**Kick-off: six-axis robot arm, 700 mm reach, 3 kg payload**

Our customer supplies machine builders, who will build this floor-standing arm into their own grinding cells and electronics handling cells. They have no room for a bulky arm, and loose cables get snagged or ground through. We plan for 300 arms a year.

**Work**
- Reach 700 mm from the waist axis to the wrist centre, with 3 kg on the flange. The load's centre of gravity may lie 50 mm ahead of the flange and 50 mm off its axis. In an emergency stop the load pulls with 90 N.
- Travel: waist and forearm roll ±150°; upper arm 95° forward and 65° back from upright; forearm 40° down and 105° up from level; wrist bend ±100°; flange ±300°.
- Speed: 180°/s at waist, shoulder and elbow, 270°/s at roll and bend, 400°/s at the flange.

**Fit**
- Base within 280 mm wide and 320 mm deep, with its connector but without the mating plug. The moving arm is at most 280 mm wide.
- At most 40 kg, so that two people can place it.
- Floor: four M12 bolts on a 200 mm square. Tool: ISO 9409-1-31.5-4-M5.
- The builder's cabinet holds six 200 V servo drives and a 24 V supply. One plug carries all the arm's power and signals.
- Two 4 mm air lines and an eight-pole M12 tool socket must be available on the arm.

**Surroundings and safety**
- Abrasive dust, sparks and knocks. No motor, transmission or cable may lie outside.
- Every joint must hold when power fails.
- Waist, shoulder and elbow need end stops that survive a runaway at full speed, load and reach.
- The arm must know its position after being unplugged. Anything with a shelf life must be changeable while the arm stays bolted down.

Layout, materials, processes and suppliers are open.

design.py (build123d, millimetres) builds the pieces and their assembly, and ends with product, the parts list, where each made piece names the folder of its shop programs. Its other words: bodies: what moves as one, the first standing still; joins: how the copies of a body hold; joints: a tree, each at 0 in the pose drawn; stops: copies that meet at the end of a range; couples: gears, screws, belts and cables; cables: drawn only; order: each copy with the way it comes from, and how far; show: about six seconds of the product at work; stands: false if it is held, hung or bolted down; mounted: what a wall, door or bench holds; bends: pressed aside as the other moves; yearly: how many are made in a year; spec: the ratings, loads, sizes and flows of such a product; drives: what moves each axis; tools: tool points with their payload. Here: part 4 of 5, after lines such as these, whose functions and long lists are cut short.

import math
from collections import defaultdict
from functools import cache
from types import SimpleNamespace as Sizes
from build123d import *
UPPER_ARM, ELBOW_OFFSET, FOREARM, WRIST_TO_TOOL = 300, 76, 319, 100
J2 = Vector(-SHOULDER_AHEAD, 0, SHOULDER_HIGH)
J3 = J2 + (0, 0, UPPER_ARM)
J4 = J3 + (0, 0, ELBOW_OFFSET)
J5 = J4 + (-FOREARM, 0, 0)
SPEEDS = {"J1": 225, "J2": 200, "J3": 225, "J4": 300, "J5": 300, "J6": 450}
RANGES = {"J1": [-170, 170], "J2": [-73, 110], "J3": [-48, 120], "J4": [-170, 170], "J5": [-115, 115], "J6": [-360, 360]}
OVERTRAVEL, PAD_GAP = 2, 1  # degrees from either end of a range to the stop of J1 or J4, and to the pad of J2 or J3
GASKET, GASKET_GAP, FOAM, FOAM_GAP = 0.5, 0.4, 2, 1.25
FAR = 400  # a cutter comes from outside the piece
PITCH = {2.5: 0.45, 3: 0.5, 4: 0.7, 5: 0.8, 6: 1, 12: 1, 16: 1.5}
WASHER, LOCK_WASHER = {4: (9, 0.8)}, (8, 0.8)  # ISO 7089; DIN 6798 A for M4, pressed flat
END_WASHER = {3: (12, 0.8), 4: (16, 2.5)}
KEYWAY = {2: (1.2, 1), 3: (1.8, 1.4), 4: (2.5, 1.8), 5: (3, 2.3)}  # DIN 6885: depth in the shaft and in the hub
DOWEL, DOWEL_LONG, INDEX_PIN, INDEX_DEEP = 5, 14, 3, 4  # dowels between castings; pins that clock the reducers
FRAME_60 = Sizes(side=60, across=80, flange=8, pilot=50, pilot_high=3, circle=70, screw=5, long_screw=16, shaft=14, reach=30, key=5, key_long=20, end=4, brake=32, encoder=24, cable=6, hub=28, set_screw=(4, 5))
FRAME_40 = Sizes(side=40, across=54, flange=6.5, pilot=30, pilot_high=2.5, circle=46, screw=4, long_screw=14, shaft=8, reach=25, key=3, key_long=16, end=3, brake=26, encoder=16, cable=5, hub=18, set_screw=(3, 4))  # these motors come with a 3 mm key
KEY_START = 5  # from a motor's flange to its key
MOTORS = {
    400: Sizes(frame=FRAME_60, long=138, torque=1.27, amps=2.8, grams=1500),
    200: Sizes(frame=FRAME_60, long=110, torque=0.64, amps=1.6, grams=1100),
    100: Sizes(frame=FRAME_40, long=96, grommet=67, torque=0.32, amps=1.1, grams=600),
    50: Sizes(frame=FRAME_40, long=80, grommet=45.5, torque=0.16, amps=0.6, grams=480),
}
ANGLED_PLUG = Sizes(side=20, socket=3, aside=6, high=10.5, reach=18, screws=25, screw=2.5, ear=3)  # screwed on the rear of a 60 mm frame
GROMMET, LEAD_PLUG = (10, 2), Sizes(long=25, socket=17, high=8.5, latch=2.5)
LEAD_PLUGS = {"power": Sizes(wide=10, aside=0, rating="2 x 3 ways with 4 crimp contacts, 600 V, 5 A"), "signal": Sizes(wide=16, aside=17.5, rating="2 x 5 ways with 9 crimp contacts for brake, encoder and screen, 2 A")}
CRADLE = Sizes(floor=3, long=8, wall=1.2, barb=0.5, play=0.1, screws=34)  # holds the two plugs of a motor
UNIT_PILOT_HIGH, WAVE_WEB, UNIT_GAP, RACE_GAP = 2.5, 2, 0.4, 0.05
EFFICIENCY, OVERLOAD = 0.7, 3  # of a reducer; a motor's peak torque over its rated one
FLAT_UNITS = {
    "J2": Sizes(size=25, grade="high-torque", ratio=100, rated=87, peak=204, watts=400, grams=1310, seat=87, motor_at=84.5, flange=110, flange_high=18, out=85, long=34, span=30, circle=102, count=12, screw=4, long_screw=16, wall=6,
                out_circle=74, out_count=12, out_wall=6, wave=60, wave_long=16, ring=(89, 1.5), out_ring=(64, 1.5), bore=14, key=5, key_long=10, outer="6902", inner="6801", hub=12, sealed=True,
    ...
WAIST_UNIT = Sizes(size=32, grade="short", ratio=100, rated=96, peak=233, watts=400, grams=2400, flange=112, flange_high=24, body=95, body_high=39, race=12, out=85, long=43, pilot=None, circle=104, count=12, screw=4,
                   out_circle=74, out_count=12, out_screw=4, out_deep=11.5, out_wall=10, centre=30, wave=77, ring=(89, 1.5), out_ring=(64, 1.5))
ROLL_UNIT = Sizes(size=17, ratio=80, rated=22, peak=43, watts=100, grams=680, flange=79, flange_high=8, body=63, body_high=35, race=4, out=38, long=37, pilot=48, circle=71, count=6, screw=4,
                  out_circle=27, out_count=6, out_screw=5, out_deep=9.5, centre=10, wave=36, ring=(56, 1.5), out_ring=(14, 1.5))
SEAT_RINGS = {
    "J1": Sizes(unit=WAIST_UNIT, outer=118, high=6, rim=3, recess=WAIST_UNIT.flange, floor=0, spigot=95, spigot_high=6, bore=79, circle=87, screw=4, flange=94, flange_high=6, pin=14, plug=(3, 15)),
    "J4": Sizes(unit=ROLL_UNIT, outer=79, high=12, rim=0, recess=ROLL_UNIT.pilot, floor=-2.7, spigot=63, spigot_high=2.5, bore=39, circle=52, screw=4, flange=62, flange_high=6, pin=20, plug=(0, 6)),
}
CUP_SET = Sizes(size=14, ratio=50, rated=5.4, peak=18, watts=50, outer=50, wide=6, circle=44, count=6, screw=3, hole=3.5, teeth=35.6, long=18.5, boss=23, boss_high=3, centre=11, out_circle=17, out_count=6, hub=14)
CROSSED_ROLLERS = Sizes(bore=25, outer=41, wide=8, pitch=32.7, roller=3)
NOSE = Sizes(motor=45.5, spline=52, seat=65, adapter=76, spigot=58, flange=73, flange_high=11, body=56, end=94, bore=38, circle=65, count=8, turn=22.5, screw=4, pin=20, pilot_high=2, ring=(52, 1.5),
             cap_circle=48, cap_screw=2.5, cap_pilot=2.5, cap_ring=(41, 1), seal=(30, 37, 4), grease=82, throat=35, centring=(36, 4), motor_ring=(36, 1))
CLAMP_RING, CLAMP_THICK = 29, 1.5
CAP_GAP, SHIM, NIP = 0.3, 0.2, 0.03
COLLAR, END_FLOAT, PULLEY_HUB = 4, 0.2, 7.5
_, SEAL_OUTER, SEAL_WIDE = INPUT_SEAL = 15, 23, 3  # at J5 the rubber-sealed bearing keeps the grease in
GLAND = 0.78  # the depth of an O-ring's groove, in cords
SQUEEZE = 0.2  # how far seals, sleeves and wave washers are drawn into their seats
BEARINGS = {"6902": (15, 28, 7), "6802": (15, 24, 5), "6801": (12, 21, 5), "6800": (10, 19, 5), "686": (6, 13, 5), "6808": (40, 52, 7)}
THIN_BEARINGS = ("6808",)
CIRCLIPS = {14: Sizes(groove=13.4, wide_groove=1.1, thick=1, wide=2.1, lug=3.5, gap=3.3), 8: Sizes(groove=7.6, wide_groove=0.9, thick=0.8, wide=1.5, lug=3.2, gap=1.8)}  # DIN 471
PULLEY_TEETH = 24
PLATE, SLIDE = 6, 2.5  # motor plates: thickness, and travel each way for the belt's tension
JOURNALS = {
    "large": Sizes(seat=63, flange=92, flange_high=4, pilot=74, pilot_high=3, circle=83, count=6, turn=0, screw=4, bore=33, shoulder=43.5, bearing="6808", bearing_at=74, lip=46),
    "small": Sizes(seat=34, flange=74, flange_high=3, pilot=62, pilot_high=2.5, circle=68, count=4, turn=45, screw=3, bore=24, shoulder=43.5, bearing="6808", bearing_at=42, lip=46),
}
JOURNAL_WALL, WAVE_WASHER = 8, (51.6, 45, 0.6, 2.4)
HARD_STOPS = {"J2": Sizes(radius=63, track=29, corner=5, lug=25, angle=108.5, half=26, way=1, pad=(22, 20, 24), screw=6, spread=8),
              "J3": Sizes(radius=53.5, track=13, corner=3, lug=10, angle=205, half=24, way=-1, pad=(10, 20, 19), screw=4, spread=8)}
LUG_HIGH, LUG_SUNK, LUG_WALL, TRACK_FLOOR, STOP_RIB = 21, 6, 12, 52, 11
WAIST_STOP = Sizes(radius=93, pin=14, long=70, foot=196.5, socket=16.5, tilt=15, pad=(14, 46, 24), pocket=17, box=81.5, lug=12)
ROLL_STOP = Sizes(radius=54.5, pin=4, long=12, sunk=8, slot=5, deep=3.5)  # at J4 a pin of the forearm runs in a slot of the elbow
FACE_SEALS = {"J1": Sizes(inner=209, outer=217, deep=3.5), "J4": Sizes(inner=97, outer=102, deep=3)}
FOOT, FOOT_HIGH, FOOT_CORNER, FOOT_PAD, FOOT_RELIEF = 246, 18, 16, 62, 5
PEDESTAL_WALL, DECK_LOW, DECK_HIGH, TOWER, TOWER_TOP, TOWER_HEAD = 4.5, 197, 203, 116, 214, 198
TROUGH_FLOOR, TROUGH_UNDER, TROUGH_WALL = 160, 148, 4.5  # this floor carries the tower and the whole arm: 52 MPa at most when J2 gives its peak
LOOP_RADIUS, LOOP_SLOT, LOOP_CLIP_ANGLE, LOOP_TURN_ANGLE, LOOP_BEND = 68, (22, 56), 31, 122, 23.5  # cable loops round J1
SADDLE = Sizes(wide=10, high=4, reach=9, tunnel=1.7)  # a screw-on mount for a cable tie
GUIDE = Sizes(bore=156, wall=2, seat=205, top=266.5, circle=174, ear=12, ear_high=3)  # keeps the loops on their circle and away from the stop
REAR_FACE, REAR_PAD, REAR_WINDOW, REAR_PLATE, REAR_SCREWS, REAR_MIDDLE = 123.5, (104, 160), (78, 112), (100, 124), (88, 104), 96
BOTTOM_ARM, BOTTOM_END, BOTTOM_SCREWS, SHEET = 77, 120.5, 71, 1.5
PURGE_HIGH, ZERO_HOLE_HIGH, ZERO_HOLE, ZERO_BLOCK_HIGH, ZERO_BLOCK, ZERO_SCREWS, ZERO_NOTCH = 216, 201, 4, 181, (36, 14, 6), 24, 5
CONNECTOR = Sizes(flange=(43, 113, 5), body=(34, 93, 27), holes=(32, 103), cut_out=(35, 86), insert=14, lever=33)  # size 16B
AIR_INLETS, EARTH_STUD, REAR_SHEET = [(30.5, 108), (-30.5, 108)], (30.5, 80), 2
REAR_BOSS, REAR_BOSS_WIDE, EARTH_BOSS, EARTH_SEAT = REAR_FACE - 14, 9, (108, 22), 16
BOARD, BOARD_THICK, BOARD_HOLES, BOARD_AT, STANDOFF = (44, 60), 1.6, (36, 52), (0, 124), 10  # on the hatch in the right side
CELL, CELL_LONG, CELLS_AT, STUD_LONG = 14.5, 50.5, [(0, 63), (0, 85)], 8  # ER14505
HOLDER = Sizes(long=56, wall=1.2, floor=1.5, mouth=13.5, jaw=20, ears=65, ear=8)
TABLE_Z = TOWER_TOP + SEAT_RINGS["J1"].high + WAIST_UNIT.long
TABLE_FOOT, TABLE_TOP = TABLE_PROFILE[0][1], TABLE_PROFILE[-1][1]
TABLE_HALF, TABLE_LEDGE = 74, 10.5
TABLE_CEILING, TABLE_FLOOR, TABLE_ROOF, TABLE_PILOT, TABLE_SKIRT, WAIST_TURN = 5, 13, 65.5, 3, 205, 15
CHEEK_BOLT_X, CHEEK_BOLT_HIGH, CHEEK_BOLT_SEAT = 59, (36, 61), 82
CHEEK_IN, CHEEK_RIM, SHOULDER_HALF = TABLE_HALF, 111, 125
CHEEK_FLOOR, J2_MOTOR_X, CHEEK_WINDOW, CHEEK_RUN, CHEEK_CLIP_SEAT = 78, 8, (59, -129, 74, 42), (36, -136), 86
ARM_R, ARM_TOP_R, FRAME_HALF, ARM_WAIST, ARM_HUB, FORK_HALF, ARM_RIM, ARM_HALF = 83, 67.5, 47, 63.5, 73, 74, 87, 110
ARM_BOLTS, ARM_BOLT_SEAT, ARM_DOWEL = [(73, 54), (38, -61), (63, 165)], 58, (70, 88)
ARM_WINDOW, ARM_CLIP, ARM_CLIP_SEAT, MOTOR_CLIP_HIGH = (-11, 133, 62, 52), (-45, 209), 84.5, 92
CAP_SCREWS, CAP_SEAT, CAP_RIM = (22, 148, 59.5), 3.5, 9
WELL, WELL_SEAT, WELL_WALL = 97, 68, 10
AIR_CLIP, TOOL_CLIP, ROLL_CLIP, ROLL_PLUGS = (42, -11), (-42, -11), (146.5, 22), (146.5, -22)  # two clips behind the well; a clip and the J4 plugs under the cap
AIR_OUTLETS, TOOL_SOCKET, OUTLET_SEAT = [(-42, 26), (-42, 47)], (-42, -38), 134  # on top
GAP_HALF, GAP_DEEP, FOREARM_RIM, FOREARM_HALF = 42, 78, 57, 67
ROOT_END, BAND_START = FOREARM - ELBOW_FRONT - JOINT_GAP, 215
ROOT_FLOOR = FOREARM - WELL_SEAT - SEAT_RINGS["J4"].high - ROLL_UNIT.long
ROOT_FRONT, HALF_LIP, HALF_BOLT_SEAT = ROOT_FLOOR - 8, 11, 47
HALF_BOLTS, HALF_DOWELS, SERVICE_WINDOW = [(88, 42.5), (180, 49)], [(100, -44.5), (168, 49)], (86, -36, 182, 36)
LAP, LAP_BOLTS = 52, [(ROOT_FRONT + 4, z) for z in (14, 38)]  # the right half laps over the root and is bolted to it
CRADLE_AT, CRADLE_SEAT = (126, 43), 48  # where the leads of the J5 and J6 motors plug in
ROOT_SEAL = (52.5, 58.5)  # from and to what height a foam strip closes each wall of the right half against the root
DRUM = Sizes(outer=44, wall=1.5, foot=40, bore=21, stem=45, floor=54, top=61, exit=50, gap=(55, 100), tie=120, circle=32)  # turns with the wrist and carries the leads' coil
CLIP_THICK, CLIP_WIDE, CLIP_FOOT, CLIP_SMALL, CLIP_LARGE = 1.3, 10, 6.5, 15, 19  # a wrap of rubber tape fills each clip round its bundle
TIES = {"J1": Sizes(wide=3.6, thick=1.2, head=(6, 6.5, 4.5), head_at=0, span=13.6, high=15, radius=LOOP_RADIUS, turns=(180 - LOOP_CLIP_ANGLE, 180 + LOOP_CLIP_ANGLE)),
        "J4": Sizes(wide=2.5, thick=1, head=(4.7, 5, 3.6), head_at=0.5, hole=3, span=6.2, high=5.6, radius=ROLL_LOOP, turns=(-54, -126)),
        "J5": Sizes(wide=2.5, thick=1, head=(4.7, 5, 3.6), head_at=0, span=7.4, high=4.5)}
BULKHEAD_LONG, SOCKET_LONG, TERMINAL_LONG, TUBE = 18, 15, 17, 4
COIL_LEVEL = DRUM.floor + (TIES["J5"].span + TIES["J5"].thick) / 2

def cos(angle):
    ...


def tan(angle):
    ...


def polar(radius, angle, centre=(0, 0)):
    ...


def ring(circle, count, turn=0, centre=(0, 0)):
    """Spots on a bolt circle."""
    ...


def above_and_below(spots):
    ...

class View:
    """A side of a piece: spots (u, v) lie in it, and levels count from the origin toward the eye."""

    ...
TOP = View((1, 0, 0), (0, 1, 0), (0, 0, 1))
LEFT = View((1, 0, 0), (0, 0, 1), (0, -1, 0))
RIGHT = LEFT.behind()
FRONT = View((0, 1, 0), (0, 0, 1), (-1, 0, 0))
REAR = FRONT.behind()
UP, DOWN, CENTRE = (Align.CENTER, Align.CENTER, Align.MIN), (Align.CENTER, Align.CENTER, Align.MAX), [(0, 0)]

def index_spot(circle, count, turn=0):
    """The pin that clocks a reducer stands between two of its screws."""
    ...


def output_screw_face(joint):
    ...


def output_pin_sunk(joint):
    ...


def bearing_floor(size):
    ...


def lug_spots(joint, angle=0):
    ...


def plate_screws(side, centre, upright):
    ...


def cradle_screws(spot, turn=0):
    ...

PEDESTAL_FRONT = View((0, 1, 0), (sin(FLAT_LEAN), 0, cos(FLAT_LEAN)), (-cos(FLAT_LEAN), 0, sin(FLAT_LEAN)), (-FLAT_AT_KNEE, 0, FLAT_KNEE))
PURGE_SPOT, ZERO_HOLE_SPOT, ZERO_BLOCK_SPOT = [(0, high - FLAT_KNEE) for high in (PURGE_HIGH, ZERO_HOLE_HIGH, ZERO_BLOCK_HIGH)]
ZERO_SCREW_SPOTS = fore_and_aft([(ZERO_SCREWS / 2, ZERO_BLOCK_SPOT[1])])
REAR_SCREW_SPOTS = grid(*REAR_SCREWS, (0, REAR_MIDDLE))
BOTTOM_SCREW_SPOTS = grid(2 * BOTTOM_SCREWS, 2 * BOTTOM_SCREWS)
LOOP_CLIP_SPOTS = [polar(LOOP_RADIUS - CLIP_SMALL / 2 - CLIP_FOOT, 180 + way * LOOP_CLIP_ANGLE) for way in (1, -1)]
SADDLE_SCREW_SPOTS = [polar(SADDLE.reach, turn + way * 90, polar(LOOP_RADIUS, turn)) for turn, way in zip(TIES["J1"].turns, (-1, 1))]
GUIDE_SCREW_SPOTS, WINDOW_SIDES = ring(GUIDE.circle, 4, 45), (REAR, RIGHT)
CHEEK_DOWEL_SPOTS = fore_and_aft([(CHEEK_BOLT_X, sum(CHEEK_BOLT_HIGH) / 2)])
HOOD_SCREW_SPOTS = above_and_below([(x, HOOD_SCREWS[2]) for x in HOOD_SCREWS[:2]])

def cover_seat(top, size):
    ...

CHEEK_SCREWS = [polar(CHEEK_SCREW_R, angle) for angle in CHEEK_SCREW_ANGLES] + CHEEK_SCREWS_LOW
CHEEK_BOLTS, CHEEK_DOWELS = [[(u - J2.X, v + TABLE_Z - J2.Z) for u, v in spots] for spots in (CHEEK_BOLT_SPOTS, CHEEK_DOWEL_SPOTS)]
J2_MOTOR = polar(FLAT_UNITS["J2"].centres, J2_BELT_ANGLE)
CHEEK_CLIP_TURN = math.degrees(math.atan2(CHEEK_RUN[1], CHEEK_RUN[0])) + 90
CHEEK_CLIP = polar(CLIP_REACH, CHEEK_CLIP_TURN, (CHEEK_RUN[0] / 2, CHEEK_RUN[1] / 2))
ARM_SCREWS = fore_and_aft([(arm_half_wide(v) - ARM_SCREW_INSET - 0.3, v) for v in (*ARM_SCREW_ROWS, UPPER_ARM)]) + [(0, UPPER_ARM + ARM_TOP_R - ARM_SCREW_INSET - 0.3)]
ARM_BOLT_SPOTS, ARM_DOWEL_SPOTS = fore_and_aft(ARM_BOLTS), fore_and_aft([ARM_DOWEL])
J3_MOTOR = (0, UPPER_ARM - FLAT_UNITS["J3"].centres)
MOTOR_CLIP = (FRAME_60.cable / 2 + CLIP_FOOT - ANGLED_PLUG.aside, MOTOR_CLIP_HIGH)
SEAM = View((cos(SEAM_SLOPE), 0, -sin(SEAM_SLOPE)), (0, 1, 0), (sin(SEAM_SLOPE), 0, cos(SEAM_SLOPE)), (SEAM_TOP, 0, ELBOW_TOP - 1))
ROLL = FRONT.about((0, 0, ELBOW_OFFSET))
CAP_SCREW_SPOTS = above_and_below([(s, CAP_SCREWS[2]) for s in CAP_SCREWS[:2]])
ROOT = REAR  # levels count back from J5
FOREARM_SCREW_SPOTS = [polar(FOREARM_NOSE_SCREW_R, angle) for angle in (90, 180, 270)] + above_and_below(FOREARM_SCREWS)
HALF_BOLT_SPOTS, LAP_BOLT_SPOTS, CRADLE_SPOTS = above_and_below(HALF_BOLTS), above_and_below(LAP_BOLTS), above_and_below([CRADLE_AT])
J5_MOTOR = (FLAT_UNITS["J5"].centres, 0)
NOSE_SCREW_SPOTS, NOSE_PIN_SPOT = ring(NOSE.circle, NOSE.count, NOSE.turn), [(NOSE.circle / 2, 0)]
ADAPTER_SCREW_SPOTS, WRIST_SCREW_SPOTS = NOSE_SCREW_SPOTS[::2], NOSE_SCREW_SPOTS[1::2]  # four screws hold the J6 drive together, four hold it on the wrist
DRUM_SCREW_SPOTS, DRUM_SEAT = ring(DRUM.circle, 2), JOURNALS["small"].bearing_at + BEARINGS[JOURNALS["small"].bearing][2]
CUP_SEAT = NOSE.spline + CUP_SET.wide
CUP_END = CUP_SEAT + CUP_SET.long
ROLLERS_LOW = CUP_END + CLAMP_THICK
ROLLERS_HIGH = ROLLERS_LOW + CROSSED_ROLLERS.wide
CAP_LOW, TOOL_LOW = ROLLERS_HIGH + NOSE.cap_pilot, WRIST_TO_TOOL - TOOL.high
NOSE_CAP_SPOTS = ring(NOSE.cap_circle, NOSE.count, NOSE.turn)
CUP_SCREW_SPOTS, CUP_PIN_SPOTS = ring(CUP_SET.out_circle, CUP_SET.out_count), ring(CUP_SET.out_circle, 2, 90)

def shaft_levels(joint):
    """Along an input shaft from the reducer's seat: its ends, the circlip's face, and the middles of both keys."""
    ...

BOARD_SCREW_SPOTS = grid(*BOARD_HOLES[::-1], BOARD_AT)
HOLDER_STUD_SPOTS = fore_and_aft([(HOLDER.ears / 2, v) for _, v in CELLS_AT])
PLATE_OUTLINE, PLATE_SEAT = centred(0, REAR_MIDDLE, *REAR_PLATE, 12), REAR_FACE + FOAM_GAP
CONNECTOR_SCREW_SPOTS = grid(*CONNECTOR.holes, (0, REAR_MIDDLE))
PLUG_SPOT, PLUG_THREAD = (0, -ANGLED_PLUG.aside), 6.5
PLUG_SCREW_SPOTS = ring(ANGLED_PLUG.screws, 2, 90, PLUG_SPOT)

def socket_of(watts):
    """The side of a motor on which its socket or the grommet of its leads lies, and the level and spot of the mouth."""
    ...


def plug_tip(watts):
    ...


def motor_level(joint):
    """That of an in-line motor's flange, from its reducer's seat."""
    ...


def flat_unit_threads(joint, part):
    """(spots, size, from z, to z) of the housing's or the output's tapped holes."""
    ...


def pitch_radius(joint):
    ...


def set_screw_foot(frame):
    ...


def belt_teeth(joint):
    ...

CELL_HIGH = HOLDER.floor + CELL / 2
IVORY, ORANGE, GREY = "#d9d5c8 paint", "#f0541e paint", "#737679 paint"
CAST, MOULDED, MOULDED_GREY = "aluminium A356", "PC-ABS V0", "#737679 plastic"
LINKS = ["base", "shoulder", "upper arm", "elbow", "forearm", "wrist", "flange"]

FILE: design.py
AXES = {"J1": (Vector(0, 0, TABLE_Z), TOP.eye), "J2": (J2, LEFT.eye), "J3": (J3, RIGHT.eye), "J4": (J4, FRONT.eye), "J5": (J5, RIGHT.eye), "J6": (J5, FRONT.eye)}
PIECES, PLACES, BODIES = {}, defaultdict(list), {link: [] for link in LINKS}
JOINS, JOINTS, COUPLES, DRIVES, STOPS, BENDS, PLUG_TIPS, LEAD_ENDS = [], [], [], [], [], [], {}, {}


def made(name, material, finish):
    PIECES[name] = {"folder": name.lower().replace(" ", "_"), "material": material, "finish": finish}
    return name


def bought(name, what, material=None, finish=None, grams=None, **more):
    PIECES[name] = {"bought": what, **{key: value for key, value in dict(material=material, finish=finish, grams=grams).items() if value}, **more}
    return name


def thread(size, start, end, male=False, pitch=None):
    return {"male": male, "d": size, "pitch": pitch or PITCH[size], "from": list(start), "to": list(end)}


def threads(spots, size, start, end):
    return [thread(size, (*spot, start), (*spot, end)) for spot in spots]


def copies(name, body, *places):
    names = [f"{name}-{len(PLACES[name]) + k + 1}" for k in range(len(places))]
    PLACES[name] += places
    BODIES.setdefault(body, []).extend(names)
    return names


def put(names, way=None, travel=FAR):
    return {"put": names, "from": list(way), "travel": travel} if way else {"put": names}


def group(name, steps, way, travel=FAR):
    return [{"group": name, "steps": steps}, put([f"@{name}"], way, travel)]


def pressed(names, into):
    JOINS.extend([name, into, "press"] for name in names)
    return names


def casting(name, finish, body, place):
    """Each casting is heat-treated to T6 before it is machined."""
    return copies(made(name, CAST, finish), body, place)


def screws(size, long, body, view, spots, level, kind="ISO4762"):
    """Cap screws are of class 12.9, coated with zinc flake. The earth screws have serrated washers; all others go in with thread locker, which the joins leave out"""
    head = {"ISO4762": "Cap", "ISO7380": "Button", "ISO10642": "Countersunk", "ISO4026": "Set"}[kind]
    name = bought(f"{head} screw M{size}x{long}", f"{kind} M{size}x{long}" + " 12.9" * (head == "Cap"), finish="zinc flake steel" if head == "Cap" else "zinc steel")
    return put(copies(name, body, *[view.at(level, spot) for spot in spots]), view.eye)


def washers(body, view, spots, level):
    return put(copies(bought("Washer M4", "ISO7089 M4"), body, *[view.at(level, spot) for spot in spots]), view.eye)


def nuts(body, view, spots, level, size=4):
    return put(copies(bought(f"Nut M{size}", f"ISO4032 M{size}"), body, *[view.at(level, spot) for spot in spots]), view.eye)


def lock_washer(view, spot, level):
    return put(copies(bought("Serrated washer M4", "serrated lock washer DIN 6798 A M4, spring steel, zinc", "spring steel", "zinc steel", 0.2), "base", view.at(level, spot)), view.eye)


def pins(d, long, body, view, spots, level, into):
    """Pins that are pressed in from the eye's side until their feet reach level."""
    return put(pressed(copies(bought(f"Pin {d}x{long}", f"ISO2338 {d}x{long}"), body, *[view.at(level, spot) for spot in spots]), into), view.eye)


def index_pin(body, view, circle, count, level, into, long=2 * INDEX_DEEP):
    """It is pressed into a link or a seat ring over an anvil, so that no press force passes a reducer's bearing."""
    return pins(INDEX_PIN, long, body, view, index_spot(circle, count), level, into)


def hard_pin(d, long, body, place):
    return copies(bought(f"Stop pin {d}x{long}", f"hardened dowel pin {d} m6 x {long}, steel, DIN 6325", "hardened steel, 60 HRC", "ground steel", round(0.0061 * d * d * long, 1)), body, place)


def stop_pads(joint, sizes, hardness, body, *places):
    return copies(bought(f"{joint} stop pad", "polyurethane buffer pad {} x {} x {}, {}".format(*sizes, hardness), "TPU", "#c9a227 plastic", round(math.prod(sizes) * 0.0011, 1)), body, *places)


def lug_steps(joint, inner_face, ribs):
    """The lug with its pads, screwed into its pocket in the fixed link from the bay."""
    stop, fixed, bay = HARD_STOPS[joint], links_of(joint)[0], RIGHT.about(AXES[joint][0])
    gap = bay.behind()
    place = gap.at(-inner_face - LUG_SUNK, turn=stop.angle)
    lug = copies(made(f"{joint} stop lug", "aluminium 7075-T6", "aluminium"), fixed, place)
    ends = [place * Rot(0, 0, way * stop.half) * Pos(stop.radius, 0, LUG_SUNK + LUG_HIGH - stop.pad[1]) for way in (stop.way, -stop.way)]
    pads = stop_pads(joint, stop.pad, "55 Shore D", fixed, *ends)
    JOINS.extend([pad, lug[0], "glue"] for pad in pads)
    STOPS.extend({"joint": joint, "at": end + way * PAD_GAP, "between": [ribs, pad]} for end, way, pad in zip(RANGES[joint], (-1, 1), pads))
    bench = [put(lug), *[put([pad], Plane(end).y_dir * way, 60) for pad, end, way in zip(pads, ends, (stop.way, -stop.way))]]
    return [*group(f"{joint} lug", bench, gap.eye), screws(stop.screw, 16, fixed, bay, lug_spots(joint, stop.angle), inner_face + LUG_WALL)]


def face_seal(joint, view, level, into):
    """In its groove in the moving link's face at level."""
    seal = FACE_SEALS[joint]
    name = bought(f"{joint} face seal", f"axial lip seal {seal.inner} x {seal.outer} x {seal.deep + 2:g}, nbr", "rubber NBR", "black rubber", round((seal.outer ** 2 - seal.inner ** 2) * 0.003))
    return put(pressed(copies(name, links_of(joint)[1], view.at(level - seal.deep)), into), view.eye)


def lip_seal(name, sizes, body, view, level, into):
    seal = bought(name, "rotary lip seal, slim series G, {} x {} x {}, nbr".format(*sizes), "rubber NBR", "black rubber", sizes[0] / 10)
    return put(pressed(copies(seal, body, view.at(level)), into), view.eye)


def tied(joint, body, places, anchors):
    ties = copies(bought(f"Cable tie {joint} {body}", f"cable tie {TIES[joint].wide} x 100, nylon", "PA6", "black plastic", 0.4, flexible=True), body, *places)
    JOINS.extend([tie, anchor, "tie"] for tie, anchor in zip(ties, anchors))
    return {"put": ties, "in_place": "tied"}


def cable_ties(joint, body, view, level, anchors):
    """They hold the ends of a joint's cable loops on the face at level."""
    size = TIES[joint]
    return tied(joint, body, [view.at(level, polar(size.radius, turn), turn) for turn in size.turns], anchors)


def earth_joint(view, spot, level, turn, long):
    """A lug between two serrated washers, on a seat that is left bare of paint."""
    thick = LOCK_WASHER[1]
    lug = copies(bought("Earth terminal", "uninsulated cable lug for M4, 2.5 mm2", "copper", "tin", 1), "base", view.at(level + thick, spot, turn))
    return [lock_washer(view, spot, level), put(lug, view.eye), lock_washer(view, spot, level + thick + 0.8), screws(4, long, "base", view, [spot], level + 2 * thick + 0.8)]


def clips(d, body, view, spots, turns, level):
    name = bought(f"Cable clip {d}", f"nylon P-clip {d} mm, {CLIP_WIDE} wide, M4, black", "PA6", "black plastic", 1.3, flexible=True)
    top = level + 2 * CLIP_THICK
    return [put(copies(name, body, *[view.at(level, spot, turn) for spot, turn in zip(spots, turns)]), view.eye), washers(body, view, spots, top), screws(4, 10, body, view, spots, top + WASHER[4][1])]


def o_ring(size, body, view, level):
    """In a groove whose mouth lies at level and which is sunk toward the eye."""
    return copies(bought("O-ring {}x{}".format(*size), "ORING {}x{}".format(*size)), body, view.at(level + GLAND * size[1] / 2))


def key(wide, long, body, place, shaft, middle):
    name = bought(f"Key {wide}x{long}", f"round-ended feather key {wide} x {wide} x {long} to DIN 6885, C45", "steel C45", "bright steel", round(wide * wide * long * 0.007, 1))
    return copies(name, body, place * Pos(shaft / 2 - KEYWAY[wide][0], 0, middle))


def bearing(number, inner_body, outer_body, place, on):
    thin = number in THIN_BEARINGS
    what = "sealed thin-section ball bearing {}-2RS, {} x {} x {}".format(number, *BEARINGS[number]) if thin else f"BEARING {number}"
    more = lambda share: ("bearing steel", "ground steel", round(share * BEARINGS[number][1])) if thin else ()
    inner = copies(bought(f"Bearing {number} inner ring", what, *more(0.22)), inner_body, place)
    return pressed(inner, on) + copies(bought(f"Bearing {number} outer ring", what, *more(0.42)), outer_body, place)


def links_of(joint):
    return LINKS[int(joint[1]) - 1], LINKS[int(joint[1])]


def hinge(name, on, moves, at, axis, **more):
    JOINTS.append({"name": name, "type": "hinge", "on": on, "moves": moves, "at": list(at), "axis": list(axis), **more})

def servo(joint, unit, view, level, spot, cable_turn, key_turn):
    """The motor of a joint, and the steps for its key and its plug; and the joint itself, with its drive."""
    motor, (fixed, moving), (at, axis) = MOTORS[unit.watts], links_of(joint), AXES[joint]
    frame, rotor = motor.frame, f"{joint} rotor"
    outlet = "a keyed one-cable socket" if frame is FRAME_60 else "two flying leads"
    what = f"AC servo motor {unit.watts} W, {frame.side} mm frame, 200 V, {motor.amps} A, {motor.torque} N m, with oil seal, 24 V brake, 17-bit absolute encoder and {outlet}"
    case, shaft, parts = view.at(level, spot, cable_turn), view.at(level, spot, key_turn), []
    for part, share, finish in (("stator", 0.5, "black paint"), ("brake", 0.24, "dark grey paint"), ("encoder", 0.06, "red plastic"), ("rotor", 0.2, "bright steel")):
        more = {"threads": threads(CENTRE, frame.end, frame.reach, frame.reach - 2.5 * frame.end)} if part == "rotor" else {}
        if part == "encoder" and frame is FRAME_60:
            mouth = -socket_of(unit.watts)[1]
            more = {"threads": threads(PLUG_SCREW_SPOTS, ANGLED_PLUG.screw, mouth, mouth + PLUG_THREAD)}
        name = bought(f"Servo {unit.watts} W {part}", what, "steel", finish, round(share * motor.grams), **more)
        parts += copies(name, rotor, shaft) if part == "rotor" else copies(name, fixed, case)
    hinge(joint, fixed, moving, at, axis, range=RANGES[joint])
    hinge(rotor, fixed, rotor, view.point(level, spot), axis)
    geared = motor.torque * unit.ratio * EFFICIENCY
    DRIVES.append({"joint": joint, "by": [parts[0], parts[-1]], "rated": round(min(unit.rated, geared), 1), "peak": round(min(unit.peak, OVERLOAD * geared), 1), "speed": SPEEDS[joint], "brake": True})
    PLUG_TIPS[joint] = (case * Pos(plug_tip(unit.watts))).position, Plane(case).x_dir
    keyed = put(key(frame.key, frame.key_long, rotor, shaft, frame.shaft, KEY_START + frame.key_long / 2), Plane(shaft).x_dir, 60)
    return parts, keyed, angled_plug(unit.watts, fixed, case) if frame is FRAME_60 else lead_plugs(joint)


def angled_plug(watts, body, case):
    name = bought(f"Servo {watts} W plug", "keyed servo plug, angled, with two lock screws: 4 crimp contacts for 250 V and, behind a wall, 8 for signals and a screen", "PA6", "black plastic", 12)
    rear = View(Plane(case).x_dir, Plane(case).y_dir, -Plane(case).z_dir, case.position)
    return [put(copies(name, body, case), rear.eye), screws(ANGLED_PLUG.screw, 8, body, rear, PLUG_SCREW_SPOTS, socket_of(watts)[1] + ANGLED_PLUG.ear)]


def lead_plugs(joint):
    """The plugs of J4 lie in their cradle under the elbow cap, those of J5 and J6 under the right forearm cover."""
    body, view, level, spot, turn, way = {"J4": ("elbow", SEAM.about(J3), 0, ROLL_PLUGS, 90, 0), "J5": ("forearm", RIGHT.about(J5), CRADLE_SEAT, CRADLE_SPOTS[0], 0, 0),
                                          "J6": ("forearm", RIGHT.about(J5), CRADLE_SEAT, CRADLE_SPOTS[1], 180, 180)}[joint]
    cradle, plugs = copies(made("Plug cradle", "PA12", "black plastic"), body, view.at(level, spot, turn)), []
    for kind, plug in LEAD_PLUGS.items():
        place = view.at(level, spot, turn) * Pos(0, plug.aside, CRADLE.floor) * Rot(0, 0, way)
        plugs += copies(bought(f"Motor {kind} plug", f"latching wire-to-wire plug and socket, keyed, 3 mm pitch, {plug.rating}", "PA6", "white plastic", round(plug.wide / 3)), body, place)
        LEAD_ENDS[joint, kind] = (place * Pos(0, 0, LEAD_PLUG.high / 2)).position, Plane(place).x_dir
    JOINS.extend([plug, cradle[0], "snap"] for plug in plugs)
    return [put(cradle, view.eye), screws(3, 8, body, view, cradle_screws(spot, turn), level + CRADLE.floor, "ISO7380"), put(plugs, view.eye)]


def reducer(joint, unit, kind, wave_body, case, wave, housing_threads, output_threads):
    what = f"strain wave reducer, {getattr(unit, 'grade', 'standard')} {kind} unit {unit.size} with crossed roller bearing, {unit.ratio} to 1, {unit.rated} N m"
    (fixed, moving), shares = links_of(joint), {"J1": (0.48, 0.3, 0.22), "J4": (0.72, 0.2, 0.08)}.get(joint, (0.46, 0.42, 0.12))
    housing = copies(bought(f"{joint} reducer housing", what, "steel", "bright steel", round(shares[0] * unit.grams), **({"threads": housing_threads} if housing_threads else {})), fixed, case)
    output = copies(bought(f"{joint} reducer flexspline", what, "alloy steel", "grey steel", round(shares[1] * unit.grams), threads=output_threads), moving, case)
    generator = copies(bought(f"{joint} reducer wave generator", what, "bearing steel", "bright steel", round(shares[2] * unit.grams)), wave_body, wave)
    COUPLES.append({"follows": wave_body, "drive": joint, "ratio": -unit.ratio, "between": generator + output, "unit": True})
    return housing + output + generator


def in_line_drive(joint, view, level, cable_turn, screw_long):
    """The steps that build the drive of J1 or J4 and screw it on the seat at level, and those for its plug; the sealant on the motor's flange is left out"""
    seat, fixed, rotor = SEAT_RINGS[joint], links_of(joint)[0], f"{joint} rotor"
    unit, back, at, case = seat.unit, view.behind(), level + motor_level(joint), view.at(level)
    frame = MOTORS[unit.watts].frame
    motor, keyed, plug = servo(joint, unit, view, at, (0, 0), cable_turn, 0)
    flange = copies(made(f"{joint} motor flange", "aluminium 6061-T6", "aluminium"), fixed, view.at(at + seat.flange_high))
    piece = copies(made(f"{joint} seat ring", "aluminium 6061-T6", "aluminium"), fixed, case)
    parts = reducer(joint, unit, "cup", rotor, case, case, None, threads(ring(unit.out_circle, unit.out_count), unit.out_screw, unit.long, unit.long - unit.out_deep))
    bench = [put(motor), keyed, put(flange, view.eye), screws(frame.screw, int(frame.flange + seat.flange_high) // 2 * 2, fixed, back, ring(frame.circle, 4, 45), frame.flange - at),
             put(piece, view.eye), screws(seat.screw, (seat.flange_high + 7) // 2 * 2, fixed, back, ring(seat.circle, 4), -at),
             index_pin(fixed, view, unit.circle, unit.count, level + INDEX_DEEP - seat.pin, piece[0], seat.pin), put(o_ring(unit.ring, fixed, view, level), view.eye), put(parts, view.eye),
             screws(frame.end, 2 * frame.end + 2, rotor, view, CENTRE, at + frame.reach + WAVE_WEB)]
    return [*group(f"{joint} drive", bench, view.eye), screws(unit.screw, screw_long, fixed, view, ring(unit.circle, unit.count), level + unit.flange_high)], plug


BELT_MOTORS = {"J2": J2_MOTOR, "J3": (J3_MOTOR[0], J3_MOTOR[1] - UPPER_ARM), "J5": J5_MOTOR}  # from each joint's axis
BELT_ANGLES = {joint: math.degrees(math.atan2(v, u)) for joint, (u, v) in BELT_MOTORS.items()}


def flat_drive(joint, link):
    """The steps that build the input shaft and the flat reducer into the fixed link."""
    unit, at, (fixed, moving), shaft_body = FLAT_UNITS[joint], shaft_levels(joint), links_of(joint), f"{joint} input"
    view = LEFT.about(AXES[joint][0])
    place, inside, clip = view.at(unit.seat, turn=BELT_ANGLES[joint]), RIGHT.eye, CIRCLIPS[unit.bore]
    shaft = copies(made(f"{joint} input shaft", "alloy steel 42CrMo4", "ground steel"), shaft_body, place)
    hinge(shaft_body, fixed, shaft_body, view.point(unit.seat), AXES[joint][1])
    steps = group(f"{joint} shaft", [put(shaft), put(key(unit.key, unit.key_long, shaft_body, place, unit.bore, at.keys[1]), Plane(place).x_dir, 60),
                                     put(bearing(unit.outer, shaft_body, fixed, place, shaft[0]), view.eye)], inside)
    if unit.sealed:
        steps.append(lip_seal("Shaft seal", INPUT_SEAL, fixed, view, unit.seat + unit.hub - SEAL_WIDE, link))
    parts = reducer(joint, unit, "flat", shaft_body, view.at(unit.seat), place, *[threads(*flat_unit_threads(joint, part)) for part in ("housing", "output")])
    circlip = bought(f"Circlip {unit.bore}", f"shaft circlip DIN 471 {unit.bore} x {clip.thick}, groove {clip.groove} x {clip.wide_groove}", "spring steel", "blackened spring steel", round(unit.bore ** 2 / 250, 2), flexible=True)
    return steps + [index_pin(fixed, view.behind(), unit.circle, unit.count, -unit.seat - INDEX_DEEP, link), put(o_ring(unit.ring, fixed, view.behind(), -unit.seat), inside), put(parts, inside),
                    screws(unit.screw, unit.long_screw, fixed, view, ring(unit.circle, unit.count), unit.seat + unit.wall),
                    put(copies(circlip, shaft_body, place * Pos(0, 0, at.clip - clip.thick)), inside),
                    put(bearing(unit.inner, shaft_body, moving, place * Pos(0, 0, at.end), shaft[0]), inside),
                    put(o_ring(unit.out_ring, moving, view, unit.seat - unit.long), inside)]


def output_pin(joint, link):
    unit = FLAT_UNITS[joint]
    return index_pin(links_of(joint)[1], LEFT.about(AXES[joint][0]), unit.out_circle, unit.out_count, unit.seat - unit.long - output_pin_sunk(joint), link)


def output_screws(joint):
    unit = FLAT_UNITS[joint]
    sunk = unit.out_wall <= unit.screw
    return screws(unit.screw, unit.long_screw, links_of(joint)[1], RIGHT.about(AXES[joint][0]), ring(unit.out_circle, unit.out_count), -output_screw_face(joint) - 0.1 * sunk, "ISO10642" if sunk else "ISO4762")


def support(joint, size):
    """The steps that put a journal and its bearing on the moving link."""
    journal, (fixed, moving), view = JOURNALS[size], links_of(joint), RIGHT.about(AXES[joint][0])
    piece = copies(made(f"{size.title()} journal", "aluminium 7075-T6", "aluminium"), moving, view.at(journal.seat))
    return [put(piece, view.eye), screws(journal.screw, 4 * journal.screw - 4, moving, view, ring(journal.circle, journal.count, journal.turn), journal.seat + journal.flange_high),
            put(bearing(journal.bearing, moving, fixed, view.at(journal.bearing_at), piece[0]), view.eye)]


def wave_washer(joint, size):
    name = bought("Large wave washer", "wave spring washer for bearing, {} x {} x {}, free height {:g}".format(*WAVE_WASHER[:3], 1.5 * WAVE_WASHER[3]), "spring steel", "bright steel", round(WAVE_WASHER[0] ** 3 / 45000, 1), flexible=True)
    return put(copies(name, links_of(joint)[0], RIGHT.about(AXES[joint][0]).at(bearing_floor(size) - WAVE_WASHER[3] - SQUEEZE)), LEFT.eye)


def belt_drive(joint, cable_turn, from_inside=False):
    """The steps that fit the motor on its plate, and those that add the reducer's pulley, the belt and the motor's plugs.
    The belt is "wound": it is laid on by hand with the motor slid in, and tensioned by sliding the motor out"""
    unit, at, fixed, turn, spot = FLAT_UNITS[joint], shaft_levels(joint), links_of(joint)[0], BELT_ANGLES[joint], BELT_MOTORS[joint]
    frame, view, rotor, shaft = MOTORS[unit.watts].frame, LEFT.about(AXES[joint][0]), f"{joint} rotor", f"{joint} input"
    level, (size, long), hub = unit.seat + unit.pulley_at, frame.set_screw, -PULLEY_HUB / 2
    what = f"timing pulley HTD {unit.pitch}M, {PULLEY_TEETH} teeth, {unit.belt} mm belt"
    grams = round(math.pi * pitch_radius(joint) ** 2 * unit.pulley_long * 0.002)
    motor, keyed, plug = servo(joint, unit, view, unit.motor_at, spot, cable_turn, turn)
    plate = copies(made(f"Motor plate {frame.side}", "aluminium 6061-T6", "aluminium"), fixed, view.at(unit.motor_at, spot, 0 if from_inside else 90))
    driver = copies(bought(f"{joint} motor pulley", f"{what}, bore {frame.shaft}, keyway, hub", "aluminium 6061", "aluminium", grams + 8, threads=[thread(size, (frame.hub / 2, 0, hub), (set_screw_foot(frame), 0, hub))]), rotor, view.at(level, spot, turn))
    set_screw = copies(bought(f"Set screw M{size}x{long}", f"ISO4026 M{size}x{long}"), rotor, view.at(level, spot, turn) * REAR.at(set_screw_foot(frame) + long, (0, hub)))
    side, face_level = (view.behind(), -unit.motor_at) if from_inside else (view, unit.motor_at + PLATE)
    spots = plate_screws(frame.side, spot, not from_inside)
    first = group(f"{joint} motor", [put(motor), keyed, put(plate, view.eye), screws(frame.screw, int(frame.flange + PLATE), fixed, view.behind(), ring(frame.circle, 4, 45, spot), frame.flange - unit.motor_at),
                                     put(driver, view.eye), put(set_screw, Plane(view.at(0, spot, turn)).x_dir, 60)], side.eye)
    first += [washers(fixed, side, spots, face_level), screws(4, PLATE + 8, fixed, side, spots, face_level + WASHER[4][1])]
    place, top, (outer, thick) = view.at(unit.seat, turn=turn), level + unit.pulley_long - unit.recess, END_WASHER[frame.end]
    driven = copies(bought(f"{joint} reducer pulley", f"hubless {what}, bored to {unit.stub}, with keyway and a recess for the end washer", "aluminium 6061", "aluminium", grams), shaft, view.at(level, turn=turn))
    teeth = belt_teeth(joint)
    belt = bought(f"{joint} belt", f"timing belt round-tooth {unit.pitch} mm, {unit.belt} wide, endless, {teeth * unit.pitch} long, {teeth} teeth", "rubber", "black rubber", round(teeth * unit.pitch ** 2 * unit.belt / 1500, 1), flexible=True)
    belt = copies(belt, fixed, view.at(level + unit.pulley_long / 2, turn=turn))
    washer = bought(f"End washer M{frame.end}", f"large washer M{frame.end}, {outer} x {thick}, zinc steel", "steel", "zinc steel", round(outer ** 2 * thick * 0.006, 1))
    COUPLES.append({"follows": rotor, "drive": shaft, "between": driver + driven, "belt": belt[0]})
    return first, [{"put": key(*unit.stub_key, shaft, place, unit.stub, at.keys[0]), "path": [list(Plane(place).x_dir * unit.key), list(view.eye * FAR)]}, put(driven, view.eye),
                   put(copies(washer, shaft, view.at(top)), view.eye), screws(frame.end, 2 * frame.end + int(thick), shaft, view, CENTRE, top + thick, "ISO7380"), {"put": belt, "in_place": "wound"}, *plug]


def cover(name, gasket_name, finish, body, view, place, gasket_place, spots, size, long, seat, material):
    seal = copies(made(gasket_name, "rubber NBR", "black rubber"), body, gasket_place)
    return [put(seal, view.eye), put(copies(made(name, material, finish), body, place), view.eye), screws(size, long, body, view, spots, seat)]


def side_covers(names, gasket_name, finish, body, at, flip, spots, size, long, rim, top, material=CAST):
    steps = []
    for name, side in zip(names, (LEFT, RIGHT)):
        level = rim + (GASKET_GAP - GASKET) / 2
        sheet = LEFT.about(at).at(level if side is LEFT else -level - GASKET)
        steps += cover(name, gasket_name, finish, body, side.about(at), Pos(at) * (flip if side is RIGHT else Pos()), sheet, spots, size, long, cover_seat(top, size), material)
    return steps


def air_bulkheads(body, view, spots, level):
    name = bought("Air bulkhead", "push-in bulkhead union M12x1, 4 mm tube, 10 bar", "brass", "nickel", 16, threads=[thread(12, (0, 0, 0), (0, 0, -BULKHEAD_LONG), True)])
    return put(copies(name, body, *[view.at(level, spot) for spot in spots]), view.eye)


def waist_stop_steps():
    stop = WAIST_STOP
    *_, long = stop.pad
    pads = stop_pads("J1", stop.pad, "55 Shore D", "base", *[Pos(stop.radius, way * ((stop.pin + long) / 2 - SQUEEZE), DECK_HIGH) for way in (1, -1)])
    pin = hard_pin(stop.pin, stop.long, "stop pin", Pos(stop.radius, 0, stop.foot))
    hinge("stop pin", "base", "stop pin", (stop.radius, 0, (stop.foot + DECK_HIGH) / 2), REAR.eye, range=[-stop.tilt, stop.tilt], slack=True, holds_by=[pads[0], pin[0]])
    BENDS.extend([pad, pin[0]] for pad in pads)
    JOINS.extend([pad, "Pedestal-1", "glue"] for pad in pads)
    STOPS.extend({"joint": "J1", "at": end + way * OVERTRAVEL, "between": ["Turntable-1", pin[0]]} for end, way in zip(RANGES["J1"], (-1, 1)))
    return [put(pads, TOP.eye), put(pin, TOP.eye)]


def loop_steps():
    """The lower runs of the J1 loops are tied down on saddles, and the carrier is lowered between the runs."""
    tie, name = TIES["J1"], bought("Tie saddle", "screw-on cable tie mount, nylon, for an M3 countersunk screw", "PA6", "black plastic", 0.6)
    saddles = copies(name, "base", *[TOP.at(TROUGH_FLOOR, polar(tie.radius, turn), turn + way * 90) for turn, way in zip(tie.turns, (-1, 1))])
    carrier = copies(made("Loop carrier", "PA12", "black plastic"), "loop carrier", Pos())
    hinge("loop carrier", "base", "loop carrier", (0, 0, TOWER_TOP + SEAT_RINGS["J1"].high), TOP.eye)
    COUPLES.append({"follows": "loop carrier", "drive": "J1", "ratio": 0.5, "cable": True})
    return [put(saddles, TOP.eye), screws(3, 10, "base", TOP, SADDLE_SCREW_SPOTS, TROUGH_FLOOR + SADDLE.high - 0.1, "ISO10642"),
            cable_ties("J1", "base", TOP.behind(), -TROUGH_FLOOR - tie.thick - tie.high, saddles)], put(carrier, TOP.eye)


def base_steps():
    pedestal, (ties, carrier) = casting("Pedestal", IVORY, "base", Pos()), loop_steps()
    drive, plug = in_line_drive("J1", TOP.turned(WAIST_TURN), TOWER_TOP + SEAT_RINGS["J1"].high, 0, 40)
    guide = copies(made("Loop guide", "PETG", "black plastic"), "base", TOP.at(GUIDE.seat))
    return [put(pedestal), *earth_joint(TOP.behind(), EARTH_BOSS, -EARTH_SEAT, 180, 10), *ties, *waist_stop_steps(), *drive, *plug, carrier,
            put(guide, TOP.eye), washers("base", TOP, GUIDE_SCREW_SPOTS, GUIDE.seat + GUIDE.ear_high), screws(4, 10, "base", TOP, GUIDE_SCREW_SPOTS, GUIDE.seat + GUIDE.ear_high + WASHER[4][1]),
            put(o_ring(WAIST_UNIT.out_ring, "shoulder", TOP.behind(), -TABLE_Z), TOP.eye)]


def turntable_steps():
    unit, top = WAIST_UNIT, TOP.about((0, 0, TABLE_Z))
    table, under = casting("Turntable", "polished aluminium", "shoulder", top.at(0)), top.behind()
    bench = [put(table), index_pin("shoulder", top.turned(WAIST_TURN).behind(), unit.out_circle, unit.out_count, -INDEX_DEEP, table[0]),
             face_seal("J1", under, -TABLE_FOOT, table[0]), *clips(CLIP_SMALL, "shoulder", under, LOOP_CLIP_SPOTS, (LOOP_CLIP_ANGLE, -LOOP_CLIP_ANGLE), -TABLE_CEILING),
             *[pins(DOWEL, DOWEL_LONG, "shoulder", side.about(top.origin), CHEEK_DOWEL_SPOTS, TABLE_HALF - DOWEL_LONG / 2, table[0]) for side in (LEFT, RIGHT)]]
    return [*group("turntable", bench, TOP.eye), screws(unit.out_screw, 20, "shoulder", top, ring(unit.out_circle, unit.out_count, WAIST_TURN), unit.out_wall),
            put(copies(made("Motor hood", "aluminium 5052-H32", ORANGE), "shoulder", top.at(TABLE_TOP)), TOP.eye), screws(4, 8, "shoulder", top, HOOD_SCREW_SPOTS, TABLE_TOP + SHEET, "ISO7380")]


def hood_seal(side, cheek):
    seal = copies(made("Hood seal", "foam", "black rubber"), "shoulder", LEFT.about((0, 0, TABLE_Z + TABLE_TOP)).at(CHEEK_IN - FOAM if side is LEFT else -CHEEK_IN))
    JOINS.append([seal[0], cheek, "glue"])
    return put(seal, -side.eye)


def arm_steps():
    """The left side goes up first, link by link; the right side closes each fork."""
    left, right = LEFT.about(J2), RIGHT.about(J2)
    left_cheek, right_cheek = [casting(f"{side} cheek", ORANGE, "shoulder", Pos(J2)) for side in ("Left", "Right")]
    left_plate, right_plate = [casting(f"{side} arm plate", ORANGE, "upper arm", Pos(J2)) for side in ("Left", "Right")]
    frame, elbow = casting("Arm frame", IVORY, "upper arm", Pos(J2)), casting("Elbow housing", IVORY, "elbow", Pos(J3))
    dowels = [pins(DOWEL, DOWEL_LONG, "upper arm", side, ARM_DOWEL_SPOTS, FRAME_HALF - DOWEL_LONG / 2, frame[0]) for side in (left, right)]
    return [*group("left cheek", [put(left_cheek), hood_seal(LEFT, left_cheek[0]), *flat_drive("J2", left_cheek[0])], left.eye), screws(6, 20, "shoulder", left, CHEEK_BOLTS, CHEEK_BOLT_SEAT),
            *group("left arm", [put(left_plate), output_pin("J2", left_plate[0]), *flat_drive("J3", left_plate[0]),
                                *group("arm frame", [put(frame), *dowels], right.eye), screws(5, 20, "upper arm", left, ARM_BOLT_SPOTS, ARM_BOLT_SEAT)], right.eye),
            output_screws("J2"), *group("elbow housing", [put(elbow), output_pin("J3", elbow[0])], right.eye), output_screws("J3"), *support("J3", "large"),
            *group("right arm", [put(right_plate), *lug_steps("J3", FORK_HALF, elbow[0]), wave_washer("J3", "large"), *clips(CLIP_LARGE, "upper arm", right, [ARM_CLIP], [180], ARM_CLIP_SEAT),
                                 *clips(FRAME_60.cable, "upper arm", left, [MOTOR_CLIP], [0], -FRAME_HALF)], right.eye),
            screws(5, 20, "upper arm", right, ARM_BOLT_SPOTS, ARM_BOLT_SEAT), *support("J2", "large"),
            *group("right cheek", [put(right_cheek), hood_seal(RIGHT, right_cheek[0]), *lug_steps("J2", CHEEK_IN, right_plate[0]), wave_washer("J2", "large"),
                                   *clips(CLIP_LARGE, "shoulder", right, [CHEEK_CLIP], [CHEEK_CLIP_TURN], CHEEK_CLIP_SEAT)], right.eye),
            screws(6, 20, "shoulder", right, CHEEK_BOLTS, CHEEK_BOLT_SEAT)]


def forearm_steps():
    """The J4 loops are tied to the elbow and to the root while both lie open."""
    roll, root, unit, left, right = ROLL.about(J3), ROOT.about(J5), ROLL_UNIT, LEFT.about(J5), RIGHT.about(J5)
    left_half, right_half = [casting(f"{side} forearm half", ORANGE, "forearm", Pos(J5)) for side in ("Left", "Right")]
    drive, plug = in_line_drive("J4", roll.turned(), WELL_SEAT + SEAT_RINGS["J4"].high, 90, 30)
    stop = pressed(hard_pin(ROLL_STOP.pin, ROLL_STOP.long, "forearm", root.at(ROOT_END - ROLL_STOP.sunk, (ROLL_STOP.radius, 0))), left_half[0])
    STOPS.extend({"joint": "J4", "at": end + way * OVERTRAVEL, "between": [stop[0], "Elbow housing-1"]} for end, way in zip(RANGES["J4"], (-1, 1)))
    bench = [put(left_half), index_pin("forearm", FRONT.about(J5).turned().behind(), unit.out_circle, unit.out_count, ROOT_FLOOR - INDEX_DEEP, left_half[0]),
             pins(DOWEL, DOWEL_LONG, "forearm", right, HALF_DOWELS, -GAP_HALF - DOWEL_LONG / 2, left_half[0]), put(stop, root.eye), face_seal("J4", root, ROOT_END, left_half[0]),
             *flat_drive("J5", left_half[0]), cable_ties("J4", "forearm", root, ROOT_FLOOR, 2 * left_half)]
    bend_motor, belt = belt_drive("J5", 180, from_inside=True)
    wrist = casting("Wrist housing", IVORY, "wrist", Pos(J5))
    seals = copies(made("Root seal", "foam", "orange rubber"), "forearm", *[root.at(ROOT_FRONT - FOAM, spot) for spot in above_and_below([((LAP - GAP_HALF) / 2, sum(ROOT_SEAL) / 2)])])
    JOINS.extend([seal, left_half[0], "glue"] for seal in seals)
    # The right half passes clear of the seals, and is pushed back against them before its dowels enter.
    closing = [{"group": "right forearm", "steps": [put(right_half), wave_washer("J5", "small")]},
               {"put": ["@right forearm"], "path": [list(right.eye * (DOWEL_LONG / 2 + 1)), list(roll.eye), list(right.eye * FAR)]}]
    behind = [step for d, spot, turn in ((2 * TUBE, AIR_CLIP, 180), (TUBE, TOOL_CLIP, 0)) for step in clips(d, "elbow", roll.behind(), [spot], [turn], WELL_WALL - WELL_SEAT)]
    return [cable_ties("J4", "elbow", roll, WELL_SEAT, 2 * ["Elbow housing-1"]), *behind, *drive, *plug, *clips(FRAME_40.cable, "elbow", SEAM.about(J3), [ROLL_CLIP], [0], 0),
            put(o_ring(unit.out_ring, "forearm", root, ROOT_FLOOR), roll.eye),
            *group("left forearm", bench, roll.eye), screws(unit.out_screw, 16, "forearm", FRONT.about(J5), ring(unit.out_circle, unit.out_count), -ROOT_FRONT), *bend_motor,
            *group("wrist housing", [put(wrist), output_pin("J5", wrist[0])], right.eye), output_screws("J5"), *support("J5", "small"),
            put(seals, roll.eye, 60), *closing, screws(4, 12, "forearm", left, HALF_BOLT_SPOTS, HALF_BOLT_SEAT),
            screws(4, 14, "forearm", right, LAP_BOLT_SPOTS, FOREARM_RIM), *belt]

def nose_steps(nose):
    """The output of J6, built on the bench: bearing, cap, lip seal, tool flange and flexspline."""
    back, place, what = nose.behind(), nose.at(0), f"crossed roller bearing {CROSSED_ROLLERS.bore} x {CROSSED_ROLLERS.outer} x {CROSSED_ROLLERS.wide}, split outer ring, 3.83 kN"
    housing = copies(made("J6 bearing housing", "aluminium 7075-T6", "bright steel"), "wrist", place)
    rollers = [copies(bought(f"J6 bearing {part} ring", what, "bearing steel", "ground steel", grams), body, nose.at(ROLLERS_LOW))[0] for part, grams, body in (("outer", 29, "wrist"), ("inner", 21, "flange"))]
    cap = copies(made("J6 bearing cap", "aluminium 7075-T6", "bright steel"), "wrist", nose.at(0, turn=180))
    flange = copies(made("Tool flange", "stainless steel 303", "stainless steel"), "flange", nose.at(0, turn=180))
    rings = copies(made("Clamp ring", "stainless steel 304", "stainless steel"), "flange", nose.at(CUP_END), nose.at(CUP_END - CUP_SET.boss_high - CLAMP_THICK))
    cup = copies(cup_set_piece("flexspline", "alloy steel", 18), "flange", place)
    shim = copies(bought("J6 shim", f"shim ring {CROSSED_ROLLERS.bore} x {NOSE.seal[0]}, from a set of 0.1 to 0.35 in steps of 0.02", "spring steel", "bright steel", 0.3), "flange", nose.at(ROLLERS_HIGH))
    return [put(housing), screws(3, 4, "wrist", LEFT.about(J5), [(-NOSE.grease, 0)], NOSE.body / 2 - 1, "ISO4026"), put(rollers, nose.eye),
            put(o_ring(NOSE.cap_ring, "wrist", back, -CAP_LOW), nose.eye), put(cap, nose.eye), screws(NOSE.cap_screw, 10, "wrist", nose, NOSE_CAP_SPOTS, NOSE.end - NOSE.cap_screw),
            lip_seal("J6 lip seal", NOSE.seal, "wrist", nose, ROLLERS_HIGH, cap[0]),
            *group("tool flange", [put(flange), pins(INDEX_PIN, 10, "flange", back, CUP_PIN_SPOTS, -ROLLERS_LOW - NIP - 5, flange[0]), put(shim, back.eye)], nose.eye),
            put(rings[:1], back.eye), put(cup, back.eye), put(rings[1:], back.eye), screws(CUP_SET.screw, 14, "flange", back, CUP_SCREW_SPOTS, CUP_SET.boss_high + CLAMP_THICK - CUP_END),
            put(o_ring(NOSE.ring, "wrist", nose, NOSE.seat), back.eye)]


def cup_set_piece(part, material, grams):
    return bought(f"J6 reducer {part}", f"strain wave reducer, size {CUP_SET.size} cup set ordered with a keyed {FRAME_40.shaft} mm hub and dowel holes, {CUP_SET.ratio} to 1, {CUP_SET.rated} N m", material, "bright steel", grams)


def wrist_steps():
    """The flexspline meshes first, in view through the adapter's throat; the wave generator then goes in on the motor."""
    nose, right, unit, frame = FRONT.about(J5), RIGHT.about(J5), CUP_SET, FRAME_40
    motor, keyed, plug = servo("J6", unit, nose, NOSE.motor, (0, 0), 0, 0)
    adapter = copies(made("J6 motor adapter", "aluminium 6061-T6", ORANGE), "wrist", nose.at(0))
    spline, generator = copies(cup_set_piece("circular spline", "cast iron", 45), "wrist", nose.at(0)), copies(cup_set_piece("wave generator", "bearing steel", 27), "J6 rotor", nose.at(0))
    COUPLES.append({"follows": "J6 rotor", "drive": "J6", "ratio": -unit.ratio, "between": generator + ["J6 reducer flexspline-1"], "unit": True})
    back, centring = nose.behind(), copies(made("J6 centring ring", "aluminium 6061-T6", "aluminium"), "wrist", nose.at(NOSE.motor))
    driver = [put(motor), keyed, put(centring, nose.eye), put(o_ring(NOSE.motor_ring, "wrist", nose, NOSE.motor), nose.eye), put(generator, nose.eye),
              screws(frame.end, 2 * frame.end + 2, "J6 rotor", nose, CENTRE, NOSE.motor + frame.reach + WAVE_WEB)]
    bench = [put(adapter), pins(INDEX_PIN, NOSE.pin, "wrist", nose, NOSE_PIN_SPOT, NOSE.seat + INDEX_DEEP - NOSE.pin, adapter[0]),
             put(spline, nose.eye), screws(unit.screw, 12, "wrist", nose, ring(unit.circle, unit.count), CUP_SEAT),
             *group("J6 output", nose_steps(nose), nose.eye), screws(NOSE.screw, 20, "wrist", nose.turned(), ADAPTER_SCREW_SPOTS, NOSE.seat + NOSE.flange_high),
             *group("J6 motor", driver, back.eye), screws(frame.screw, 12, "wrist", back, ring(frame.circle, 4, 45), frame.flange - NOSE.motor)]
    drum = copies(made("Cable drum", "PA12", "black plastic"), "wrist", right.at(0))
    tie = right.at(COIL_LEVEL, polar(DRUM.outer / 2, DRUM.tie), DRUM.tie) * Rot(0, 90, 0)
    return [*group("J6 drive", bench, nose.eye), screws(NOSE.screw, 30, "wrist", nose.turned(), WRIST_SCREW_SPOTS, NOSE.seat + NOSE.flange_high),
            put(drum, right.eye), screws(3, 10, "wrist", right, DRUM_SCREW_SPOTS, DRUM.floor, "ISO7380"), tied("J5", "wrist", [tie], drum), *plug]


def window_steps(name, bench, side):
    """A plate that is built on the bench and closes a window of the pedestal."""
    seal = copies(made("Window gasket", "foam", "black rubber"), "base", side.at(REAR_FACE + (FOAM_GAP - FOAM) / 2) if side.hand > 0 else side.behind().at(-REAR_FACE - (FOAM_GAP + FOAM) / 2))
    return [put(seal, side.eye), *group(name, bench, side.eye), screws(4, 10, "base", side, REAR_SCREW_SPOTS, PLATE_SEAT + REAR_SHEET, "ISO7380")]


def connector_steps():
    outside, middle, what = PLATE_SEAT + REAR_SHEET, (0, REAR_MIDDLE), "heavy-duty connector, size 16B bulkhead housing with two levers and 72-pole insert, 250 V, 10 A"
    plate = copies(made("Connector plate", "steel DC01", IVORY), "base", REAR.at(PLATE_SEAT))
    connector = copies(bought("Connector housing", what, "aluminium", "#c9c7bf paint", 170), "base", REAR.at(outside, middle))
    connector += copies(bought("Connector insert", what, "PC", "grey plastic", 110), "base", REAR.at(outside, middle))
    air_nuts = copies(bought("Bulkhead nut", "panel nut M12x1, 14 across flats", "brass", "nickel", 1.4, threads=[thread(12, (0, 0, 0), (0, 0, 3))]), "base", *[FRONT.at(-PLATE_SEAT, spot, 90) for spot in AIR_INLETS])
    bench = [put(plate), put(connector, REAR.eye), screws(4, 12, "base", REAR, CONNECTOR_SCREW_SPOTS, outside + CONNECTOR.flange[2]), nuts("base", FRONT, CONNECTOR_SCREW_SPOTS, -PLATE_SEAT),
             air_bulkheads("base", REAR, AIR_INLETS, outside), put(air_nuts, FRONT.eye), *earth_joint(FRONT, EARTH_STUD, -PLATE_SEAT, -90, 12),
             lock_washer(REAR, EARTH_STUD, outside), nuts("base", REAR, [EARTH_STUD], outside + LOCK_WASHER[1])]
    return window_steps("connector plate", bench, REAR)


BOARD_PLACE = LEFT.at(STANDOFF - PLATE_SEAT, BOARD_AT, 90)


def battery_steps():
    """The cells come out with the hatch, while the robot stays bolted down."""
    outside, inside = PLATE_SEAT + REAR_SHEET, -PLATE_SEAT
    plate = copies(made("Battery hatch", "aluminium 5052-H32", IVORY), "base", LEFT.at(-outside))
    standoff = bought("Standoff", f"brass spacer M3 x {STANDOFF}, tapped through, 5.5 across flats", "brass", "brass", 1.8, threads=threads(CENTRE, 3, 0, STANDOFF / 2) + threads(CENTRE, 3, STANDOFF, STANDOFF / 2))
    cells = copies(bought("Encoder cell", "lithium thionyl chloride cell ER14505, 3.6 V, 2.4 Ah", "steel", "purple plastic", 19), "base", *[LEFT.at(inside + CELL_HIGH, spot) for spot in CELLS_AT])
    holders = copies(bought("Cell holder", "snap-in battery holder 1 x AA with spring contacts, lead and keyed plug", "PP", "black plastic", 5, flexible=True), "base", *[LEFT.at(inside, spot) for spot in CELLS_AT])
    JOINS.extend([cell, holder, "snap"] for cell, holder in zip(cells, holders))
    studs = pressed(copies(bought("Clinch stud", f"STUD M3x{STUD_LONG}"), "base", *[LEFT.at(-outside, spot) for spot in HOLDER_STUD_SPOTS]), plate[0])
    bench = [put(plate), put(studs, RIGHT.eye), put(copies(standoff, "base", *[LEFT.at(inside, spot) for spot in BOARD_SCREW_SPOTS]), LEFT.eye), screws(3, 6, "base", RIGHT, BOARD_SCREW_SPOTS, outside, "ISO7380"),
             put(copies(made("Battery board", "FR4", "green plastic"), "base", BOARD_PLACE), LEFT.eye), screws(3, 6, "base", LEFT, BOARD_SCREW_SPOTS, inside + STANDOFF + BOARD_THICK, "ISO7380"),
             put(holders, LEFT.eye), nuts("base", LEFT, HOLDER_STUD_SPOTS, inside + HOLDER.floor, 3), put(cells, LEFT.eye)]
    return window_steps("battery hatch", bench, RIGHT)


def bottom_steps():
    under, low = TOP.behind(), FOOT_RELIEF - GASKET_GAP - SHEET
    seal = copies(made("Bottom gasket", "rubber NBR", "black rubber"), "base", TOP.at(FOOT_RELIEF - (GASKET_GAP + GASKET) / 2))
    return [put(seal, under.eye), put(copies(made("Bottom plate", "aluminium 5052-H32", "aluminium"), "base", TOP.at(low)), under.eye), screws(4, 8, "base", under, BOTTOM_SCREW_SPOTS, -low, "ISO7380")]


def closing_steps():
    top, seam = TOP.about(J3), SEAM.about(J3)
    socket = bought("Tool socket", "sensor socket M12, A-coded, 8 poles, screw-in M16x1.5, 30 V, 2 A", "brass", "nickel", 21, threads=[thread(16, (0, 0, 0), (0, 0, -SOCKET_LONG), True)])
    nipple = bought("Purge nipple", "hose nipple M5, for 5 mm hose", "brass", IVORY, 4, threads=[thread(5, (0, 0, 0), (0, 0, -5), True)])
    return [air_bulkheads("elbow", top, AIR_OUTLETS, OUTLET_SEAT), put(copies(socket, "elbow", top.at(OUTLET_SEAT, TOOL_SOCKET)), top.eye),
            put(copies(nipple, "base", PEDESTAL_FRONT.at(0, PURGE_SPOT)), PEDESTAL_FRONT.eye),
            put(copies(made("Zero block", "aluminium 6061-T6", IVORY), "base", PEDESTAL_FRONT.at(0, ZERO_BLOCK_SPOT)), PEDESTAL_FRONT.eye), screws(4, 12, "base", PEDESTAL_FRONT, ZERO_SCREW_SPOTS, ZERO_BLOCK[2]),
            *side_covers(("Left shoulder cover", "Right shoulder cover"), "Shoulder gasket", GREY, "shoulder", J2, Pos(), CHEEK_SCREWS, 4, 16, CHEEK_RIM, SHOULDER_HALF),
            *side_covers(("Arm cover", "Arm cover"), "Arm gasket", MOULDED_GREY, "upper arm", J2, Rot(0, 0, 180), ARM_SCREWS, 4, 25, ARM_RIM, ARM_HALF, MOULDED),
            *side_covers(("Forearm cover", "Forearm cover"), "Forearm gasket", IVORY, "forearm", J5, Rot(180, 0, 0), FOREARM_SCREW_SPOTS, 3, 12, FOREARM_RIM, FOREARM_HALF),
            *cover("Elbow cap", "Cap gasket", MOULDED_GREY, "elbow", seam, seam.at(0), seam.at((GASKET_GAP - GASKET) / 2), CAP_SCREW_SPOTS, 4, 10, CAP_SEAT, MOULDED)]


# The harness is threaded with bare crimp contacts as each joint closes, and they are then latched in the plugs; the order lists only the pieces
ORDER = [*base_steps(), *turntable_steps(), *arm_steps(), *forearm_steps(), *wrist_steps(), *sum(belt_drive("J2", 180), []), *sum(belt_drive("J3", -90), []), *connector_steps(), *battery_steps(), *bottom_steps(), *closing_steps()]


# ================================================================ harness
def bent(corners, radius):
    """Points and directions along a polyline whose corners are bent to a radius."""
    corners = [Vector(corner) for corner in corners]
    ways = [(b - a).normalized() for a, b in zip(corners, corners[1:])]
    run = [(corners[0], ways[0])]
    for corner, before, after in zip(corners[1:], ways, ways[1:]):
        half = before.get_angle(after) / 2
        run += [(corner - before * radius * tan(half), before), (corner + (after - before).normalized() * (radius / cos(half) - radius), (before + after).normalized()), (corner + after * radius * tan(half), after)]
    return run + [(corners[-1], ways[-1])]
